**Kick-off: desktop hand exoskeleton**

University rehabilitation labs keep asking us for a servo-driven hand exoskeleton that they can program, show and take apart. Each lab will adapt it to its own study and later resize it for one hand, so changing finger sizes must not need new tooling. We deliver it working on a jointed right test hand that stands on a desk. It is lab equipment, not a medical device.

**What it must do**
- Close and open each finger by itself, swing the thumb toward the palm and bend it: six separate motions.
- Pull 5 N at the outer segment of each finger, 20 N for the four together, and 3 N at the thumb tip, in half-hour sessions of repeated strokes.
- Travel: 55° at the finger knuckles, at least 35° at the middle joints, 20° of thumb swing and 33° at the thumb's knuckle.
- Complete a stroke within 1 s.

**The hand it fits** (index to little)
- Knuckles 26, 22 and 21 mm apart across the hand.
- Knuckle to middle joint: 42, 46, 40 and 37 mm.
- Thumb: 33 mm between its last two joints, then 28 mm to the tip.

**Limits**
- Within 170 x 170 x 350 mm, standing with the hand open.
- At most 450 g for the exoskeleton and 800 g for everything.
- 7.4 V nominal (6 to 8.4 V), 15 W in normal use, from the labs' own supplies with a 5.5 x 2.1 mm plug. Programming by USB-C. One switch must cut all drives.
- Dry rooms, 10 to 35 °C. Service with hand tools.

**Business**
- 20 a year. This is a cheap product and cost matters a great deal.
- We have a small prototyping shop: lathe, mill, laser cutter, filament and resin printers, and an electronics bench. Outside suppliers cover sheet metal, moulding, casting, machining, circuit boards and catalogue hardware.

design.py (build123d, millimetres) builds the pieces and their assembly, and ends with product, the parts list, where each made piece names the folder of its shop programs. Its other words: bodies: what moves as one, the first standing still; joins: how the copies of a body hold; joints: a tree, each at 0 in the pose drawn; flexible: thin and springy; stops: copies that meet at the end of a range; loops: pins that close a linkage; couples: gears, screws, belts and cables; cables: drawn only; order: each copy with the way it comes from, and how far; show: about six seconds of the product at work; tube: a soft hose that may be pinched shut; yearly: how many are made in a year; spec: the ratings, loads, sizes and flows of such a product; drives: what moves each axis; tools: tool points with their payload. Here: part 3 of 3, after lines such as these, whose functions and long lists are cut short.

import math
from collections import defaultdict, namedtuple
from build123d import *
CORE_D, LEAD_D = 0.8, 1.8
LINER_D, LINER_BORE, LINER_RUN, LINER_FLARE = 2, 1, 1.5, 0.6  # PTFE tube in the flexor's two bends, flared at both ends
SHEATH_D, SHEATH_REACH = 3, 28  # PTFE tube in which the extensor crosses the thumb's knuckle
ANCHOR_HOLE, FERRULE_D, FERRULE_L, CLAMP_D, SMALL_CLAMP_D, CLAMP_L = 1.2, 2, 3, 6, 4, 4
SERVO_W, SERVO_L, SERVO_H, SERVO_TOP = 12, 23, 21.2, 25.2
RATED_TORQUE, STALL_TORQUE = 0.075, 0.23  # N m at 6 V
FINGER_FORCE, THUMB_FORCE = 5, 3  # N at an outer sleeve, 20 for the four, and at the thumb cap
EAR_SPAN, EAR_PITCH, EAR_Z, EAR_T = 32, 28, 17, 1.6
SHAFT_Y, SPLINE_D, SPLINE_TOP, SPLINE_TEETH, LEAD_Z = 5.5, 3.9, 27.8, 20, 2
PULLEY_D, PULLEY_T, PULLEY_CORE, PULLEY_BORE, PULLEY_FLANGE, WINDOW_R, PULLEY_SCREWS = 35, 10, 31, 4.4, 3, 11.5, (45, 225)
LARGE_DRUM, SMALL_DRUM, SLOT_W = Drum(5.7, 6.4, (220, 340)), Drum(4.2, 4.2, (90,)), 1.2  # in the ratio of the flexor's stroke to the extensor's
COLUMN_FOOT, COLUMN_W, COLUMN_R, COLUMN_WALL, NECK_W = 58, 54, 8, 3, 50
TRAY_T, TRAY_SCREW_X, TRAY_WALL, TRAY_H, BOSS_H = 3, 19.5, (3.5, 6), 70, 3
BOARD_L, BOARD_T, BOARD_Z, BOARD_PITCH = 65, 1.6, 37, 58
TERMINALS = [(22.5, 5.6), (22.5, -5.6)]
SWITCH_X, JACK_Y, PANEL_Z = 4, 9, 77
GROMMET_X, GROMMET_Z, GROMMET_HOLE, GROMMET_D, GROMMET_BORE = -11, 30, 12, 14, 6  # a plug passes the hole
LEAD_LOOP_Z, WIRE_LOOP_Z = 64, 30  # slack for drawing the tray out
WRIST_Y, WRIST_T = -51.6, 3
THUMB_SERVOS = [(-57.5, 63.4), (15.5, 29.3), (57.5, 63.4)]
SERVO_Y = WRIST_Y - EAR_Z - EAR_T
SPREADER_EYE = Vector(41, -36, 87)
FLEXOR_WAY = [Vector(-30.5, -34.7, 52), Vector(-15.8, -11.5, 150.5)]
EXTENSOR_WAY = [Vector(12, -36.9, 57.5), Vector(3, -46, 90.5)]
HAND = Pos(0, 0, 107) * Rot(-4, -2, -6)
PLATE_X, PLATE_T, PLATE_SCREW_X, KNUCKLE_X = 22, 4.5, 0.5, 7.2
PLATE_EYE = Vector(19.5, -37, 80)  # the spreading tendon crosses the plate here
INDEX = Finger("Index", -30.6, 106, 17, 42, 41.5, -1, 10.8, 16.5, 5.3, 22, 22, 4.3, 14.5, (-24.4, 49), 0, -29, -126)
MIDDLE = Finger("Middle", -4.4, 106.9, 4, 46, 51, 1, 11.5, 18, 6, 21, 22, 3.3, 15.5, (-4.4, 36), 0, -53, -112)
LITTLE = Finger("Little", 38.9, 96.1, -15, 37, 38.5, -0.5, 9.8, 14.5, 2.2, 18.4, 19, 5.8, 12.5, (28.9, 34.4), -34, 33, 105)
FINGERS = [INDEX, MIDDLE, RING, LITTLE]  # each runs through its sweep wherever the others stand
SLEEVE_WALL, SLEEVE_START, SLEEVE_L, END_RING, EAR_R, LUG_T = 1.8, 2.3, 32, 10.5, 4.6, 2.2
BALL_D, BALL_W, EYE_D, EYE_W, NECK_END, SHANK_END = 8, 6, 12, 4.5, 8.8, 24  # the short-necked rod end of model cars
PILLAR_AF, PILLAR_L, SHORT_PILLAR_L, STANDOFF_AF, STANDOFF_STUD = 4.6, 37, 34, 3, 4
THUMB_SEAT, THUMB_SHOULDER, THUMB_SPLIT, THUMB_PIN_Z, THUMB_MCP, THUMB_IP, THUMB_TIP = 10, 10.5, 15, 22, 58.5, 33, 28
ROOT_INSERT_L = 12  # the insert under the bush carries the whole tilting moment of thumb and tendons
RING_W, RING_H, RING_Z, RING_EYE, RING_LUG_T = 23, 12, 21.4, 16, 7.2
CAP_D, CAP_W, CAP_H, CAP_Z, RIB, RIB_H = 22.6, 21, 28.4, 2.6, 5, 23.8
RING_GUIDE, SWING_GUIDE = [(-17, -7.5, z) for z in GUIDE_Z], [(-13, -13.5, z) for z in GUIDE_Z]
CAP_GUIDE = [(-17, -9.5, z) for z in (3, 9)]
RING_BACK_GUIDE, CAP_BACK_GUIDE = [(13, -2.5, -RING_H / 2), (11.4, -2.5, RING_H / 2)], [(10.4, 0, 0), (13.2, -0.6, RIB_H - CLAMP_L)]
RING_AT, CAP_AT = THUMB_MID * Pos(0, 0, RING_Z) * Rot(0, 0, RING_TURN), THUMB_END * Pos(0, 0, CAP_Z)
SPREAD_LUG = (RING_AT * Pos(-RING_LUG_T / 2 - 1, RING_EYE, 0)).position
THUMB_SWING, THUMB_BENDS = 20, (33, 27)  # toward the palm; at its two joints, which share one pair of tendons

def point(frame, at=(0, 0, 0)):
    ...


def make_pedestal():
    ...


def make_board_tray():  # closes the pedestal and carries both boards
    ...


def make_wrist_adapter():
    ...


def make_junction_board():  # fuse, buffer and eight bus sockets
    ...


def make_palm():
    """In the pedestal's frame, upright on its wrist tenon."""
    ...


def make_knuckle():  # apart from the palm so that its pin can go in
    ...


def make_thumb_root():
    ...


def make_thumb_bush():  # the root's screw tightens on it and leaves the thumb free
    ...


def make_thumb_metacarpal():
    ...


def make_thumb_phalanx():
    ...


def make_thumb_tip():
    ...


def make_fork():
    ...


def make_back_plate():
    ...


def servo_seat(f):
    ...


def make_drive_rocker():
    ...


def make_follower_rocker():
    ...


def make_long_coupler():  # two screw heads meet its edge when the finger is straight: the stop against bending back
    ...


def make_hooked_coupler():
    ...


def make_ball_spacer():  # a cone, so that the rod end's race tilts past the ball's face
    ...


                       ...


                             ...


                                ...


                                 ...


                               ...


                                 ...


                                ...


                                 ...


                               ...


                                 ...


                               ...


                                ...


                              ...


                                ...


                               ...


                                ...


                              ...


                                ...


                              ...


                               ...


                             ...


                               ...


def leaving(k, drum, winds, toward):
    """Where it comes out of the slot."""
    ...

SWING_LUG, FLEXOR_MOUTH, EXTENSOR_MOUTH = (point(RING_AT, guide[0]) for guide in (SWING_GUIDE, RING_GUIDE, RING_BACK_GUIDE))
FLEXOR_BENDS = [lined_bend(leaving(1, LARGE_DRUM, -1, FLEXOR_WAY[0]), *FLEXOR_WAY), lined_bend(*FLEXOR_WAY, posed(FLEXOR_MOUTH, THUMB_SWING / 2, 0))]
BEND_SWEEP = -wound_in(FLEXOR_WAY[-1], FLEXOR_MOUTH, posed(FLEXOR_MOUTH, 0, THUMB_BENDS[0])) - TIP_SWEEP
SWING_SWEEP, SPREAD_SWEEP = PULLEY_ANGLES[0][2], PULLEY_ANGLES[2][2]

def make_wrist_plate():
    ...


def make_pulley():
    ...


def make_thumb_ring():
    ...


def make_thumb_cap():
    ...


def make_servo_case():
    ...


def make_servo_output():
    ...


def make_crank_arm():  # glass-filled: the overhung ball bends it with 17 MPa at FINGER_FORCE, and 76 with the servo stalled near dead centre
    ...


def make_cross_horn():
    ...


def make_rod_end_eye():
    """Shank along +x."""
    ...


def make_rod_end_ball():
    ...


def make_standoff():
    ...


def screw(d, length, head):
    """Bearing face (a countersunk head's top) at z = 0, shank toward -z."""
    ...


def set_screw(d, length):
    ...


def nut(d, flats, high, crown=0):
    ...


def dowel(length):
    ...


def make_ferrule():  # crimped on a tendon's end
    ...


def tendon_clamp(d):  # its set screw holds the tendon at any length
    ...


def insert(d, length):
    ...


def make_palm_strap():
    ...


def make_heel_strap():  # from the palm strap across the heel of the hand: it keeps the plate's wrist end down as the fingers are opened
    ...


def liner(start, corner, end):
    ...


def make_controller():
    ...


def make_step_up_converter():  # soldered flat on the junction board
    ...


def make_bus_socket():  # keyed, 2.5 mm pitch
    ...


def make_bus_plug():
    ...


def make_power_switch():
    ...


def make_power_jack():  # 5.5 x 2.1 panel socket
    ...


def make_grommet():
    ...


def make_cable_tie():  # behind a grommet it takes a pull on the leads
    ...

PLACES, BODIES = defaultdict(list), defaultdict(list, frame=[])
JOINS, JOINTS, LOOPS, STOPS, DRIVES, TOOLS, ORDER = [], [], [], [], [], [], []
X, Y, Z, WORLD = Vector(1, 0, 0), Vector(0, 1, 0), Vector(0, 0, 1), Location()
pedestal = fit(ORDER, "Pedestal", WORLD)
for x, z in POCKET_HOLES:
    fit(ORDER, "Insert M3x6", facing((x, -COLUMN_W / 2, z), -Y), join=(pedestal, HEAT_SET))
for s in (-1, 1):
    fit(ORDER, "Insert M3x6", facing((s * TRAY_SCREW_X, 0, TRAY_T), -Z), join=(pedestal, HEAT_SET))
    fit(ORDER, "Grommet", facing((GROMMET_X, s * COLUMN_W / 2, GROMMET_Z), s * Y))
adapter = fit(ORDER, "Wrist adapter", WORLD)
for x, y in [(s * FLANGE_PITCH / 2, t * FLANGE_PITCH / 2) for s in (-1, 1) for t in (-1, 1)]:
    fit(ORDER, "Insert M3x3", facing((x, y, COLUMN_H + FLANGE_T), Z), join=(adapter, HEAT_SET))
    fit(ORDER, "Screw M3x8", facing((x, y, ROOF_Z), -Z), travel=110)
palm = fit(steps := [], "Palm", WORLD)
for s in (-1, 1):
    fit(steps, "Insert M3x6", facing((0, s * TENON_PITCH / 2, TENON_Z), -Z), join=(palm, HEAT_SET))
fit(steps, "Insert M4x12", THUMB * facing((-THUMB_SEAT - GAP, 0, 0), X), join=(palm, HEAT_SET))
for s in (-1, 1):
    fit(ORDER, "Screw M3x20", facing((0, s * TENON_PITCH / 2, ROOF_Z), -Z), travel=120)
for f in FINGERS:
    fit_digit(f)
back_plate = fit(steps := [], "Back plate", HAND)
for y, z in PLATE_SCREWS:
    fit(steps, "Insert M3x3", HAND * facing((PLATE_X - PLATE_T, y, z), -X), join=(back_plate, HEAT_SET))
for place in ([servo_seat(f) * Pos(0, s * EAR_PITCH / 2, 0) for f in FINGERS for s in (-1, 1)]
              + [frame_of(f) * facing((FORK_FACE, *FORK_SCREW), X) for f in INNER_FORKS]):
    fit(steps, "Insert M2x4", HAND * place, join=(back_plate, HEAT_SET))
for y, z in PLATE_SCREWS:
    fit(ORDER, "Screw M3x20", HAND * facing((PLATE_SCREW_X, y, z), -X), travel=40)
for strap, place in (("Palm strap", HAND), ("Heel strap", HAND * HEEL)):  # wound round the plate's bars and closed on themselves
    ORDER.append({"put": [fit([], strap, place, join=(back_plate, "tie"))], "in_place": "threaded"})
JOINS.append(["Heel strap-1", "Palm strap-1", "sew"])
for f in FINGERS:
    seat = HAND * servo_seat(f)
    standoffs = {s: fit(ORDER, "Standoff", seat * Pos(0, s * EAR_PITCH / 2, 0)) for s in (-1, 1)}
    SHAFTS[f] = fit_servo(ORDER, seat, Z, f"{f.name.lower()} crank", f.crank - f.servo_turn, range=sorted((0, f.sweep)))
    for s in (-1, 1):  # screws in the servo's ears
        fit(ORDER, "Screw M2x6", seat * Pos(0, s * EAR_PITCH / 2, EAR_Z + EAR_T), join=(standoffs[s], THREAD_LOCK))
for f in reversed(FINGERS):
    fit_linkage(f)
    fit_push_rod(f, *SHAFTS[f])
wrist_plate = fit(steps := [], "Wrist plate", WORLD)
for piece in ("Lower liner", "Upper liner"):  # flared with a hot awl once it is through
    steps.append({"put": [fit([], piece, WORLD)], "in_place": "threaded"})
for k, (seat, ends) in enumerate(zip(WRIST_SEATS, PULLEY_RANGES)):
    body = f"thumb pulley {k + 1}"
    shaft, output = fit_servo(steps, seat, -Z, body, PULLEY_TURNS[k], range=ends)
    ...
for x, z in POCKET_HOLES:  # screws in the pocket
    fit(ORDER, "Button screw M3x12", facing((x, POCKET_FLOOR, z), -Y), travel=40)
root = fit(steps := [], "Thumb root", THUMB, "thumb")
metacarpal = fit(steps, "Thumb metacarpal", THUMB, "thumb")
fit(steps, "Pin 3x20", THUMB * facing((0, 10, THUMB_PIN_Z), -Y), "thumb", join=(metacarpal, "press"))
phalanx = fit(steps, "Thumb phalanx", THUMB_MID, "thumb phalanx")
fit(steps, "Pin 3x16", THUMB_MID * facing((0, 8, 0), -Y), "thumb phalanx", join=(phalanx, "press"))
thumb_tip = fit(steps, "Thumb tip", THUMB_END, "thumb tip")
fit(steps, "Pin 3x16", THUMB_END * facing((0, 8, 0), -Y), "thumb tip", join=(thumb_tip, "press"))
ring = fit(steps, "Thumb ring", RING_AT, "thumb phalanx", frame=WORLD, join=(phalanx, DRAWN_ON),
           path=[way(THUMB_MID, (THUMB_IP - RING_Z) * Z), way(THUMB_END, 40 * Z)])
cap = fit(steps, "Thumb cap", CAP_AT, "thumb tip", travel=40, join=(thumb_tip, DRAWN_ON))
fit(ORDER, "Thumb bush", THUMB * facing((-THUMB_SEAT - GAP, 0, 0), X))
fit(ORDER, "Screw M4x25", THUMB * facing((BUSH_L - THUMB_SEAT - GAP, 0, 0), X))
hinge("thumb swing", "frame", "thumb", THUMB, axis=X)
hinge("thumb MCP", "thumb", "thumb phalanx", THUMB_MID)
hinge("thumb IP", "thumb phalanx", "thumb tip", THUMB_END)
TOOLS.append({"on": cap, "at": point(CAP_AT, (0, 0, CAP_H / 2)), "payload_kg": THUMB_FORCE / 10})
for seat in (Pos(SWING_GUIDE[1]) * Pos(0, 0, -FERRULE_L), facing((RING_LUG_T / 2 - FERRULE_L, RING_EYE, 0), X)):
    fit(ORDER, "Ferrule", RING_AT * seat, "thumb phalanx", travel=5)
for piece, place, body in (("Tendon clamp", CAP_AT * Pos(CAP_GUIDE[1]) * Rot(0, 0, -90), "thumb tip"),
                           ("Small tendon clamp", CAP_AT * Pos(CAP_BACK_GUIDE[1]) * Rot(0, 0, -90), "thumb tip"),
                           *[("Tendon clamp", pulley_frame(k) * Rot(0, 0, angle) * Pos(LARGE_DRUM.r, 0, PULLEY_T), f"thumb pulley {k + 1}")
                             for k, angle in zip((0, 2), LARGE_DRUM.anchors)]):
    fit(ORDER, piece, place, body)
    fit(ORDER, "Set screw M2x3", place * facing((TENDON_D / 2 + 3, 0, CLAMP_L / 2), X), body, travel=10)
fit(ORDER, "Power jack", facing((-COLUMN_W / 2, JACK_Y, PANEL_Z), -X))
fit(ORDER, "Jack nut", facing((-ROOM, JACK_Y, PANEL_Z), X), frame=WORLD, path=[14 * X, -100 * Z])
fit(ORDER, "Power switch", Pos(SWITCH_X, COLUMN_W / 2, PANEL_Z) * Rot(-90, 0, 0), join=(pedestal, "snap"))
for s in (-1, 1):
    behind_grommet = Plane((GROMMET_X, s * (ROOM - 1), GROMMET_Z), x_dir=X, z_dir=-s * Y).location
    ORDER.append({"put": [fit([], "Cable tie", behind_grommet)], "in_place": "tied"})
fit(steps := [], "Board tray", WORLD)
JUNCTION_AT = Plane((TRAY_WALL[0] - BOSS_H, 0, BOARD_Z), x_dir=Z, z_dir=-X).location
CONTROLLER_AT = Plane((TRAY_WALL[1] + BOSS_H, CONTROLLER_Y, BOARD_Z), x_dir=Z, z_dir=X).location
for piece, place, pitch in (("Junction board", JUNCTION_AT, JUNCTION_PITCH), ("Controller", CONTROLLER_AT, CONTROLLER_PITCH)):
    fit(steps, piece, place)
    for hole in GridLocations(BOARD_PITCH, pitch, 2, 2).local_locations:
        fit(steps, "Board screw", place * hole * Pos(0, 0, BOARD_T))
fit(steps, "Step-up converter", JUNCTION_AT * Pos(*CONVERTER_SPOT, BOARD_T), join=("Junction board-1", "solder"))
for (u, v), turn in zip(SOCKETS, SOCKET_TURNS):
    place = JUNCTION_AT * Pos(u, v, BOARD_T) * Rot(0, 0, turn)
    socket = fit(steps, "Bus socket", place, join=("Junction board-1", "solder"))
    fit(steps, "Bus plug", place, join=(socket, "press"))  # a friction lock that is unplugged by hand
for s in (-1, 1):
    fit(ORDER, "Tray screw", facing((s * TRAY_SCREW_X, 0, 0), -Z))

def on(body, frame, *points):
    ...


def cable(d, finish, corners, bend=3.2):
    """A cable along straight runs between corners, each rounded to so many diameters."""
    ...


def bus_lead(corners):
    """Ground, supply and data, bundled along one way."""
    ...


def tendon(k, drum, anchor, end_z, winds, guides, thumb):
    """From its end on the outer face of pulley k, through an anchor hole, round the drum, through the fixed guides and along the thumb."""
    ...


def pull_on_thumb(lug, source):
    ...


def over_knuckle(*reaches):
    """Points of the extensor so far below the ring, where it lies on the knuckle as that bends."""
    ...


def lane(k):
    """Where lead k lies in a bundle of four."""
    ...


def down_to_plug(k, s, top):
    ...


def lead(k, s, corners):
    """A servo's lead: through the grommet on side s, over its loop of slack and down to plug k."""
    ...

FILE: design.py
def finger_lead(k, f):
    """Over the top of the servos, down between the last two, and close behind the wrist."""
    x, across, end = PLATE_X + LEAD_Z + LEAD_D * k, 3.3 if f is LITTLE else -3.3, -SERVO_L / 2 - 0.4
    outlet, clear = (point(servo_seat(f), (across, end - out, LEAD_Z)) for out in (0, 9))
    top = [clear, (x, 26, 60.5), (x, 18, 56)] if f is LITTLE else [(x, outlet.Y, 71), (x, 21, 71), (x, 21, 60), (x, 18, 50)]
    down = [(x, 18, 40), (x, 5, 25), (x, 5, 18 - k)]
    (dx, dy), drop = lane(k), LEAD_D * k
    behind = [(18.5, 12, 120 - drop), (8, 26, 112 - drop), (GROMMET_X + dx, 30 - dy, 102 - drop)]
    return lead(k, 1, on("frame", HAND, outlet, *top, *down) + on("frame", WORLD, *behind))


def thumb_lead(k, under, *behind):
    """Close round the wrist plate's lower edge."""
    x, z = THUMB_SERVOS[k]
    outlet = Vector(x, SERVO_Y + LEAD_Z, z - SERVO_L / 2 - 0.4)
    return lead(k, -1, on("frame", WORLD, outlet, outlet - 3.7 * Z, (x, WRIST_Y - 1, under), (x, -45, under), *behind))


def wire(k, finish, terminal, s, *points):
    """From the jack or the switch, through its loop of slack beside the controller, to pole s of a terminal."""
    entry, y, over = point(JUNCTION_AT, (terminal[0] + 4.5, terminal[1] + s * 2.5, BOARD_T + 4)), -10 - 2.5 * k, TRAY_H + 2
    slack = [(20.5, y, points[-1][2]), (20.5, y, WIRE_LOOP_Z), (9.5, y, WIRE_LOOP_Z), (9.5, y, over)]
    return cable(1.6, finish, on("frame", WORLD, *points, *slack, (entry.X, entry.Y, over), entry))


# One rail: 7.4 V (6 to 8.4 V), 2 A in use and 7 A with every servo stalled, from an outside adapter or a protected pack of two 18650 cells.
#   Power jack -> 0.75 mm2 pair -> J1 -> 8 A fuse in a holder -> J2 -> 0.75 mm2 pair -> Power switch, which is the stop: it cuts every drive.
#   Jack and switch are bought for 8 A or more. Behind the switch two MOSFETs shut off a reversed supply, or one of 8.8 to 15 V.
#   The switched rail, ground and the half-duplex data line run to eight 3 A sockets, each with its own 1.1 A, 16 V resettable fuse and a three-wire lead:
#   J3 to J6: finger servos, IDs 7 to 4, 1 A each; J7 to J9: thumb servos, IDs 1 to 3, 1 A each; J10, marked 9 V because a servo takes 8.4 V at most: Controller, 0.15 A, through the step-up converter, which gives it 9 V.
#   Each servo holds its own driver, potentiometer and overload cut-out. There is no brake, fan or other sensor.
# The tendons are clamped without slack, with the thumb straight and spread and the pulleys at 0.
SHEATH_WAY = over_knuckle(SHEATH_REACH, RING_Z) + on("thumb phalanx", RING_AT, *RING_BACK_GUIDE)
CABLES = [
    tendon(0, LARGE_DRUM, 0, PULLEY_T + CLAMP_L, 1, [],  # draws the thumb toward the palm, in one straight run
           pull_on_thumb(SWING_LUG, leaving(0, LARGE_DRUM, 1, SWING_LUG)) + on("thumb phalanx", RING_AT, SWING_GUIDE[1])),
    tendon(2, LARGE_DRUM, 1, PULLEY_T + CLAMP_L, -1, [SPREADER_EYE, point(HAND, PLATE_EYE)],  # spreads it, across the finger module
           pull_on_thumb(SPREAD_LUG, point(HAND, PLATE_EYE)) + on("thumb phalanx", RING_AT, (RING_LUG_T / 2, RING_EYE, 0))),
    tendon(1, LARGE_DRUM, 0, PULLEY_T + FERRULE_L, -1, [*FLEXOR_WAY, FLEXOR_BENDS[1][2]],  # flexor
           on("thumb phalanx", RING_AT, *RING_GUIDE) + on("thumb tip", CAP_AT, CAP_GUIDE[0], Vector(CAP_GUIDE[1]) + CLAMP_L * Z)),
    tendon(1, SMALL_DRUM, 0, PULLEY_T + FERRULE_L, 1, EXTENSOR_WAY,  # extensor
           SHEATH_WAY + on("thumb tip", CAP_AT, *CAP_BACK_GUIDE, Vector(CAP_BACK_GUIDE[1]) + CLAMP_L * Z)),
    cable(SHEATH_D, "white plastic", SHEATH_WAY),  # its sheath, PTFE tube 3 x 1: pushed tight into the ring, with its end flared
    *[core for k, f in enumerate(reversed(FINGERS)) for core in finger_lead(k, f)],
    *thumb_lead(0, 40.5, (GROMMET_X - 1, -45, GROMMET_Z + 1)),
    *thumb_lead(1, 11.5, (4, -44, 15), (GROMMET_X - 1, -44, GROMMET_Z - 1)),
    *thumb_lead(2, 36.5, (28, -46, 53.5), (2, -46, 53.5), (GROMMET_X + 1, -46, GROMMET_Z + 1)),
    *bus_lead(on("frame", CONTROLLER_AT, (31, -3, 4), (44.5, -3, 4)) + down_to_plug(3, -1, BOARD_Z + 44.5)),
    *[wire(k, finish, TERMINALS[0], s, *[(x - COLUMN_W / 2, JACK_Y + 2 * s, PANEL_Z - 1.5) for x in (13, 16)])
      for k, finish, s in ((1, "red plastic", -1), (0, "black plastic", 1))],
    *[wire(k, "red plastic", TERMINALS[1], s, *[(SWITCH_X + 3.5 * s, y, PANEL_Z + 1.5) for y in (COLUMN_W / 2 - 17, -4)]) for k, s in ((2, 1), (3, -1))],
]
# Four taut tendons fix the thumb's three joints. Pulley 2 sets how far it bends, whatever the swing. The two tendons on the ring draw the knuckle forward
#   until flexor and extensor are both tight, which their unequal levers allow in one pose only.
# THUMB_FORCE at the cap takes 3 N in the flexor, 6 to 9 N in the swinging tendon and 4 to 6 N in the spreading one: with friction, about 0.05 N m at most.
# The first two ratios hold for the straight thumb; as it bends, the controller adds that share to pulleys 1 and 3 from PULLEY_ANGLES
COUPLES = [{"follows": "thumb swing", "drive": "thumb pulley 1", "ratio": THUMB_SWING / SWING_SWEEP, "cable": True},
           {"follows": "thumb pulley 3", "drive": "thumb swing", "ratio": SPREAD_SWEEP / THUMB_SWING, "cable": True},
           *[{"follows": joint, "drive": "thumb pulley 2", "ratio": bend / BEND_SWEEP, "cable": True}
             for joint, bend in zip(("thumb MCP", "thumb IP"), THUMB_BENDS)]]


def copies(piece, shape):
    return [place * shape for place in PLACES[piece]]


if __name__ == "__main__":
    assembly = Compound(children=[
        *copies("Pedestal", make_pedestal()),  # Pedestal
        *copies("Board tray", make_board_tray()),  # Board tray
        *copies("Wrist adapter", make_wrist_adapter()),  # Wrist adapter
        *copies("Junction board", make_junction_board()),  # Junction board
        *copies("Palm", make_palm()),  # Palm
        *copies("Knuckle", make_knuckle()),  # Knuckle
        *copies("Thumb root", make_thumb_root()),  # Thumb root
        *copies("Thumb metacarpal", make_thumb_metacarpal()),  # Thumb metacarpal
        *copies("Thumb phalanx", make_thumb_phalanx()),  # Thumb phalanx
        *copies("Thumb tip", make_thumb_tip()),  # Thumb tip
        *copies("Back plate", make_back_plate()),  # Back plate
        *copies("Fork", make_fork()),  # Fork
        *copies("Drive rocker", make_drive_rocker()),  # Drive rocker
        *copies("Follower rocker", make_follower_rocker()),  # Follower rocker
        *copies("Long coupler", make_long_coupler()),  # Long coupler
        *copies("Hooked coupler", make_hooked_coupler()),  # Hooked coupler
        *copies("Index inner phalanx", make_index_inner_phalanx()),  # Index inner phalanx
        *copies("Index outer phalanx", make_index_outer_phalanx()),  # Index outer phalanx
        *copies("Index inner sleeve", make_index_inner_sleeve()),  # Index inner sleeve
        *copies("Index outer sleeve", make_index_outer_sleeve()),  # Index outer sleeve
        *copies("Index curved link", make_index_curved_link()),  # Index curved link
        *copies("Middle inner phalanx", make_middle_inner_phalanx()),  # Middle inner phalanx
        *copies("Middle outer phalanx", make_middle_outer_phalanx()),  # Middle outer phalanx
        *copies("Middle inner sleeve", make_middle_inner_sleeve()),  # Middle inner sleeve
        *copies("Middle outer sleeve", make_middle_outer_sleeve()),  # Middle outer sleeve
        *copies("Middle curved link", make_middle_curved_link()),  # Middle curved link
        *copies("Ring inner phalanx", make_ring_inner_phalanx()),  # Ring inner phalanx
        *copies("Ring outer phalanx", make_ring_outer_phalanx()),  # Ring outer phalanx
        *copies("Ring inner sleeve", make_ring_inner_sleeve()),  # Ring inner sleeve
        *copies("Ring outer sleeve", make_ring_outer_sleeve()),  # Ring outer sleeve
        *copies("Ring curved link", make_ring_curved_link()),  # Ring curved link
        *copies("Little inner phalanx", make_little_inner_phalanx()),  # Little inner phalanx
        *copies("Little outer phalanx", make_little_outer_phalanx()),  # Little outer phalanx
        *copies("Little inner sleeve", make_little_inner_sleeve()),  # Little inner sleeve
        *copies("Little outer sleeve", make_little_outer_sleeve()),  # Little outer sleeve
        *copies("Little curved link", make_little_curved_link()),  # Little curved link
        *copies("Rod pillar", make_rod_pillar()),  # Rod pillar
        *copies("Short rod pillar", make_short_rod_pillar()),  # Short rod pillar
        *copies("Ball spacer", make_ball_spacer()),  # Ball spacer
        *copies("Thumb bush", make_thumb_bush()),  # Thumb bush
        *copies("Wrist plate", make_wrist_plate()),  # Wrist plate
        *copies("Pulley", make_pulley()),  # Pulley
        *copies("Thumb ring", make_thumb_ring()),  # Thumb ring
        *copies("Thumb cap", make_thumb_cap()),  # Thumb cap
        *copies("Servo case", make_servo_case()),  # Servo case
        *copies("Servo output", make_servo_output()),  # Servo output
        *copies("Crank arm", make_crank_arm()),  # Crank arm
        *copies("Cross horn", make_cross_horn()),  # Cross horn
        *copies("Rod end eye", make_rod_end_eye()),  # Rod end eye
        *copies("Rod end ball", make_rod_end_ball()),  # Rod end ball
        *copies("Standoff", make_standoff()),  # Standoff
        *copies("Palm strap", make_palm_strap()),  # Palm strap
        *copies("Heel strap", make_heel_strap()),  # Heel strap
        *copies("Lower liner", liner(*FLEXOR_BENDS[0])),  # Lower liner
        *copies("Upper liner", liner(*FLEXOR_BENDS[1])),  # Upper liner
        *copies("Controller", make_controller()),  # Controller
        *copies("Step-up converter", make_step_up_converter()),  # Step-up converter
        *copies("Bus socket", make_bus_socket()),  # Bus socket

        *copies("Bus plug", make_bus_plug()),  # Bus plug
        *copies("Power switch", make_power_switch()),  # Power switch
        *copies("Power jack", make_power_jack()),  # Power jack
        *copies("Grommet", make_grommet()),  # Grommet
        *copies("Cable tie", make_cable_tie()),  # Cable tie
        *copies("Screw M3x8", screw(3, 8, "cap")),  # Screw M3x8
        *copies("Screw M3x12", screw(3, 12, "cap")),  # Screw M3x12
        *copies("Screw M3x14", screw(3, 14, "cap")),  # Screw M3x14
        *copies("Screw M3x16", screw(3, 16, "cap")),  # Screw M3x16
        *copies("Screw M3x20", screw(3, 20, "cap")),  # Screw M3x20
        *copies("Screw M4x25", screw(4, 25, "cap")),  # Screw M4x25
        *copies("Sunk screw M3x10", screw(3, 10, "sunk")),  # Sunk screw M3x10
        *copies("Sunk screw M3x12", screw(3, 12, "sunk")),  # Sunk screw M3x12
        *copies("Rod screw M3x14", screw(3, 14, "low")),  # Rod screw M3x14
        *copies("Rod screw M3x16", screw(3, 16, "cap")),  # Rod screw M3x16
        *copies("Rod screw M3x18", screw(3, 18, "cap")),  # Rod screw M3x18
        *copies("Tray screw", screw(3, 10, "sunk")),  # Tray screw
        *copies("Button screw M3x12", screw(3, 12, "button")),  # Button screw M3x12
        *copies("Screw M2x4", screw(2, 4, "pan")),  # Screw M2x4
        *copies("Screw M2x6", screw(2, 6, "pan")),  # Screw M2x6
        *copies("Screw M2x8", screw(2, 8, "pan")),  # Screw M2x8
        *copies("Board screw", screw(2.2, 6.5, "pan")),  # Board screw
        *copies("Pulley screw", screw(2, 5, "pan")),  # Pulley screw
        *copies("Lock nut M3", nut(3, 5.5, 2.4, 1.6)),  # Lock nut M3
        *copies("Lock nut M2", nut(2, 4, 1.6, 0.6)),  # Lock nut M2
        *copies("Jack nut", nut(8, 13, 4)),  # Jack nut
        *copies("Ferrule", make_ferrule()),  # Ferrule
        *copies("Tendon clamp", tendon_clamp(CLAMP_D)),  # Tendon clamp
        *copies("Small tendon clamp", tendon_clamp(SMALL_CLAMP_D)),  # Small tendon clamp
        *copies("Set screw M2x3", set_screw(2, 3)),  # Set screw M2x3
        *copies("Pin 3x12", dowel(12)),  # Pin 3x12
        *copies("Pin 3x16", dowel(16)),  # Pin 3x16
        *copies("Pin 3x20", dowel(20)),  # Pin 3x20
        *copies("Insert M2x3", insert(2, 3)),  # Insert M2x3
        *copies("Insert M2x4", insert(2, 4)),  # Insert M2x4
        *copies("Insert M3x3", insert(3, 3)),  # Insert M3x3
        *copies("Insert M3x6", insert(3, 6)),  # Insert M3x6
        *copies("Insert M4x12", insert(4, ROOT_INSERT_L)),  # Insert M4x12
    ])

CYAN, LILAC, PINK, SKIN = "#35f0f0 plastic", "#eccbfb plastic", "#fbdde8 plastic", "#f6c3cb plastic"
PRINTED = {
    PINK: ["Pedestal", "Board tray", "Wrist adapter"],
    SKIN: ["Palm", "Knuckle", "Thumb root", "Thumb metacarpal", "Thumb phalanx", "Thumb tip",
           *[f"{f.name} {part} phalanx" for f in FINGERS for part in ("inner", "outer")]],
    CYAN: ["Back plate", "Fork", "Drive rocker", "Follower rocker", "Long coupler", "Hooked coupler",
           *[f"{f.name} {part}" for f in FINGERS for part in ("inner sleeve", "outer sleeve", "curved link")]],
    LILAC: ["Wrist plate", "Pulley", "Thumb ring", "Thumb cap"],
}
SERVO = "SCS0009 micro serial bus servo, metal gears, 300 deg, 4.8-8.4 V 1 A, 0.23 N m"
ROD_END = "model-car spherical rod end M3 male, bore 3, 24 from ball to end"


def made(name, material, finish, **more):
    return {name: {"folder": name.lower().replace(" ", "_"), "material": material, "finish": finish, **more}}


def thread(male, d, pitch, start, end):
    return {"male": male, "d": d, "pitch": pitch, "from": start, "to": end}


def pivot_screw(head, length, shank):  # head to ISO 4762 or 10642: the links bear on its plain shank, and only the nut's end is threaded
    return {"bought": f"part-threaded {head} screw M3x{length}, plain for {shank} mm, A2", "finish": "stainless steel", "material": "stainless steel 304",
            "threads": [thread(True, 3, 0.5, (0, 0, -shank), (0, 0, -length))]}


def work(drive, out, degrees, newton_mm):
    return {"drive": drive, "by": "motor", "rated": 1000 * RATED_TORQUE, "out": out, "travel": degrees, "newtons": newton_mm}


def closed(share, fingers=FINGERS):
    return {f"{f.name.lower()} crank": share * f.sweep for f in fingers}


product = {
    "name": "Seven-servo hand exoskeleton",
    "yearly": 20,
    "pieces": {
        **{name: made(name, "PLA", finish)[name] for finish, names in PRINTED.items() for name in names},
        **made("Rod pillar", "brass C360", "brass", threads=[thread(False, 3, 0.5, (0, 0, 0), (0, 0, PILLAR_L))]),
        **made("Short rod pillar", "brass C360", "brass", threads=[thread(False, 3, 0.5, (0, 0, 0), (0, 0, SHORT_PILLAR_L))]),
        **made("Ball spacer", "brass C360", "brass"),
        **made("Thumb bush", "brass C360", "brass"),
        **made("Junction board", "FR4", "green plastic"),
        "Servo case": {"bought": SERVO, "finish": "#48464a plastic", "material": "PA6", "grams": 12},
        "Servo output": {"bought": SERVO, "finish": "brass", "material": "brass", "grams": 1,
                         "threads": [thread(False, 2, 0.4, (0, 0, SPLINE_TOP), (0, 0, SPLINE_TOP - 4.5))]},
        "Crank arm": {"bought": "heavy-duty single-arm servo horn, glass-filled, 20 teeth", "finish": "white plastic", "material": "PA6-GF30", "grams": 0.3},
        "Cross horn": {"bought": "four-arm servo horn, 20 teeth", "finish": "white plastic", "material": "PA6", "grams": 0.5},
        "Rod end eye": {"bought": ROD_END, "finish": "steel", "material": "steel", "grams": 3.5,
                        "threads": [thread(True, 3, 0.5, (NECK_END, 0, 0), (SHANK_END, 0, 0))]},
        "Rod end ball": {"bought": ROD_END, "finish": "chrome", "material": "bearing steel 100Cr6", "grams": 1.5},
        "Standoff": {"bought": "brass hexagon standoff M2x17, male-female", "finish": "brass", "material": "brass", "grams": 1,
                     "threads": [thread(True, 2, 0.4, (0, 0, 0), (0, 0, -STANDOFF_STUD)), thread(False, 2, 0.4, (0, 0, EAR_Z), (0, 0, EAR_Z - 6))]},
        "Ferrule": {"bought": "copper crimp ferrule 2x3 for 0.8 mm wire rope", "finish": "copper", "material": "copper", "grams": 0.07},
        **{name: {"bought": f"screw-on cable stop {d}x{CLAMP_L}, bore 1.2, M2", "finish": "steel", "material": "steel", "grams": grams,
                  "threads": [thread(False, 2, 0.4, (d / 2, 0, CLAMP_L / 2), (0, 0, CLAMP_L / 2))]}
           for name, d, grams in (("Tendon clamp", CLAMP_D, 0.8), ("Small tendon clamp", SMALL_CLAMP_D, 0.3))},
        "Set screw M2x3": {"bought": "ISO4026 M2x3"},
        **{name: {"bought": f"double-sided hook-and-loop strap 13 x {length}", "finish": "black fabric", "material": "fabric", "grams": 1.5}
           for name, length in (("Palm strap", 170), ("Heel strap", 145))},
        **{name: {"bought": f"PTFE tube 2 x 1, {length} long", "finish": "white plastic", "material": "PTFE", "grams": 0.1, "flexible": True, "tube": LINER_D}
           for name, length in (("Lower liner", 15), ("Upper liner", 12))},
        "Controller": {"bought": "ESP32 serial bus servo driver board 65 x 30, 6-12 V 1 W, USB-C", "finish": "#1c3f8f plastic", "material": "FR4", "grams": 16},
        "Bus socket": {"bought": "JST XH header B3B-XH-A, 3 A", "finish": "white plastic", "material": "PA6", "grams": 0.3},
        "Bus plug": {"bought": "JST XH plug XHP-3, 3 A", "finish": "white plastic", "material": "PA6", "grams": 0.3},
        "Step-up converter": {"bought": "step-up converter module 13 x 8, 3-9 V in, 9 V 0.3 A out", "finish": "green plastic", "material": "FR4", "grams": 1},
        "Grommet": {"bought": "rubber grommet for a 12 mm hole, bore 6", "finish": "black rubber", "material": "rubber", "grams": 0.7},
        "Cable tie": {"bought": "cable tie 2.5 mm", "finish": "white plastic", "material": "PA6", "grams": 0.1},
        "Power switch": {"bought": "SWITCH rocker"},
        "Power jack": {"bought": "JACK 5.5x2.1"},
        "Jack nut": {"bought": "ISO4035 M8x1"},
        **{f"Screw M3x{n}": {"bought": f"ISO4762 M3x{n}", "finish": "stainless steel"} for n in (8, 20)},
        "Rod screw M3x14": {"bought": "low-head socket screw DIN 7984 M3x14, A2", "finish": "stainless steel", "material": "stainless steel 304",
                            "threads": [thread(True, 3, 0.5, (0, 0, 0), (0, 0, -14))]},
        **{f"Rod screw M3x{n}": {"bought": f"ISO4762 M3x{n}", "finish": "stainless steel"} for n in (16, 18)},
        **{f"Screw M3x{n}": pivot_screw("socket head", n, shank) for n, shank in ((12, 7), (14, 9), (16, 10))},
        **{f"Sunk screw M3x{n}": pivot_screw("countersunk", n, shank) for n, shank in ((10, 5.5), (12, 7))},
        **{f"Screw M2x{n}": {"bought": f"ISO7045 M2x{n}", "finish": "blackened steel"} for n in (4, 6, 8)},
        **{f"Pin 3x{n}": {"bought": f"ISO2338 3x{n}"} for n in (12, 16, 20)},
        **{f"Insert {size}": {"bought": f"INSERT {size}"} for size in ("M2x3", "M2x4", "M3x3", "M3x6", "M4x12")},
        "Screw M4x25": {"bought": "ISO4762 M4x25", "finish": "stainless steel"},
        "Button screw M3x12": {"bought": "ISO7380 M3x12", "finish": "stainless steel"},
        "Tray screw": {"bought": "ISO10642 M3x10", "finish": "stainless steel"},
        "Board screw": {"bought": "TAPPING 2.2x6.5"},
        "Pulley screw": {"bought": "ISO7045 M2x5"},
        "Lock nut M3": {"bought": "ISO10511 M3", "finish": "stainless steel"},
        "Lock nut M2": {"bought": "ISO10511 M2"},
    },
    "bodies": BODIES,
    "joins": JOINS,
    "joints": JOINTS,
    "loops": LOOPS,
    "stops": STOPS,
    "couples": COUPLES,
    "drives": DRIVES,
    "tools": TOOLS,
    "cables": CABLES,
    "order": ORDER,
    "show": [{"move": closed(1), "seconds": 1.2},  # grip
             {"move": closed(0, [INDEX, MIDDLE]), "seconds": 0.9},  # two-finger gesture
             {"move": closed(0), "seconds": 0.8},
             {"move": {"thumb pulley 1": SWING_SWEEP, "thumb pulley 2": BEND_SWEEP}, "seconds": 1},  # thumb in and bent
             {"move": {"thumb pulley 2": 0}, "seconds": 0.7},
             {"move": closed(1, [INDEX]), "seconds": 0.9},  # index toward the thumb
             {"move": {**closed(0), "thumb pulley 1": 0}, "seconds": 0.9}],
    # 400 g of exoskeleton, and an estimated 300 g of test hand, pedestal and boards
    "spec": {"grams": 700, "size": [150, 150, 310], "volts": 7.4, "watts": 15,
             "work": [*[work(f"{f.name.lower()} crank", f"{f.name.lower()} MCP", 55, FINGER_FORCE * (f.pip + SLEEVE_L / 2)) for f in FINGERS],
                      work("thumb pulley 1", "thumb swing", THUMB_SWING, THUMB_FORCE * (THUMB_MCP + THUMB_IP + CAP_Z + CAP_H / 2)),
                      work("thumb pulley 2", "thumb MCP", THUMB_BENDS[0], THUMB_FORCE * (THUMB_IP + CAP_Z + CAP_H / 2))]},
}
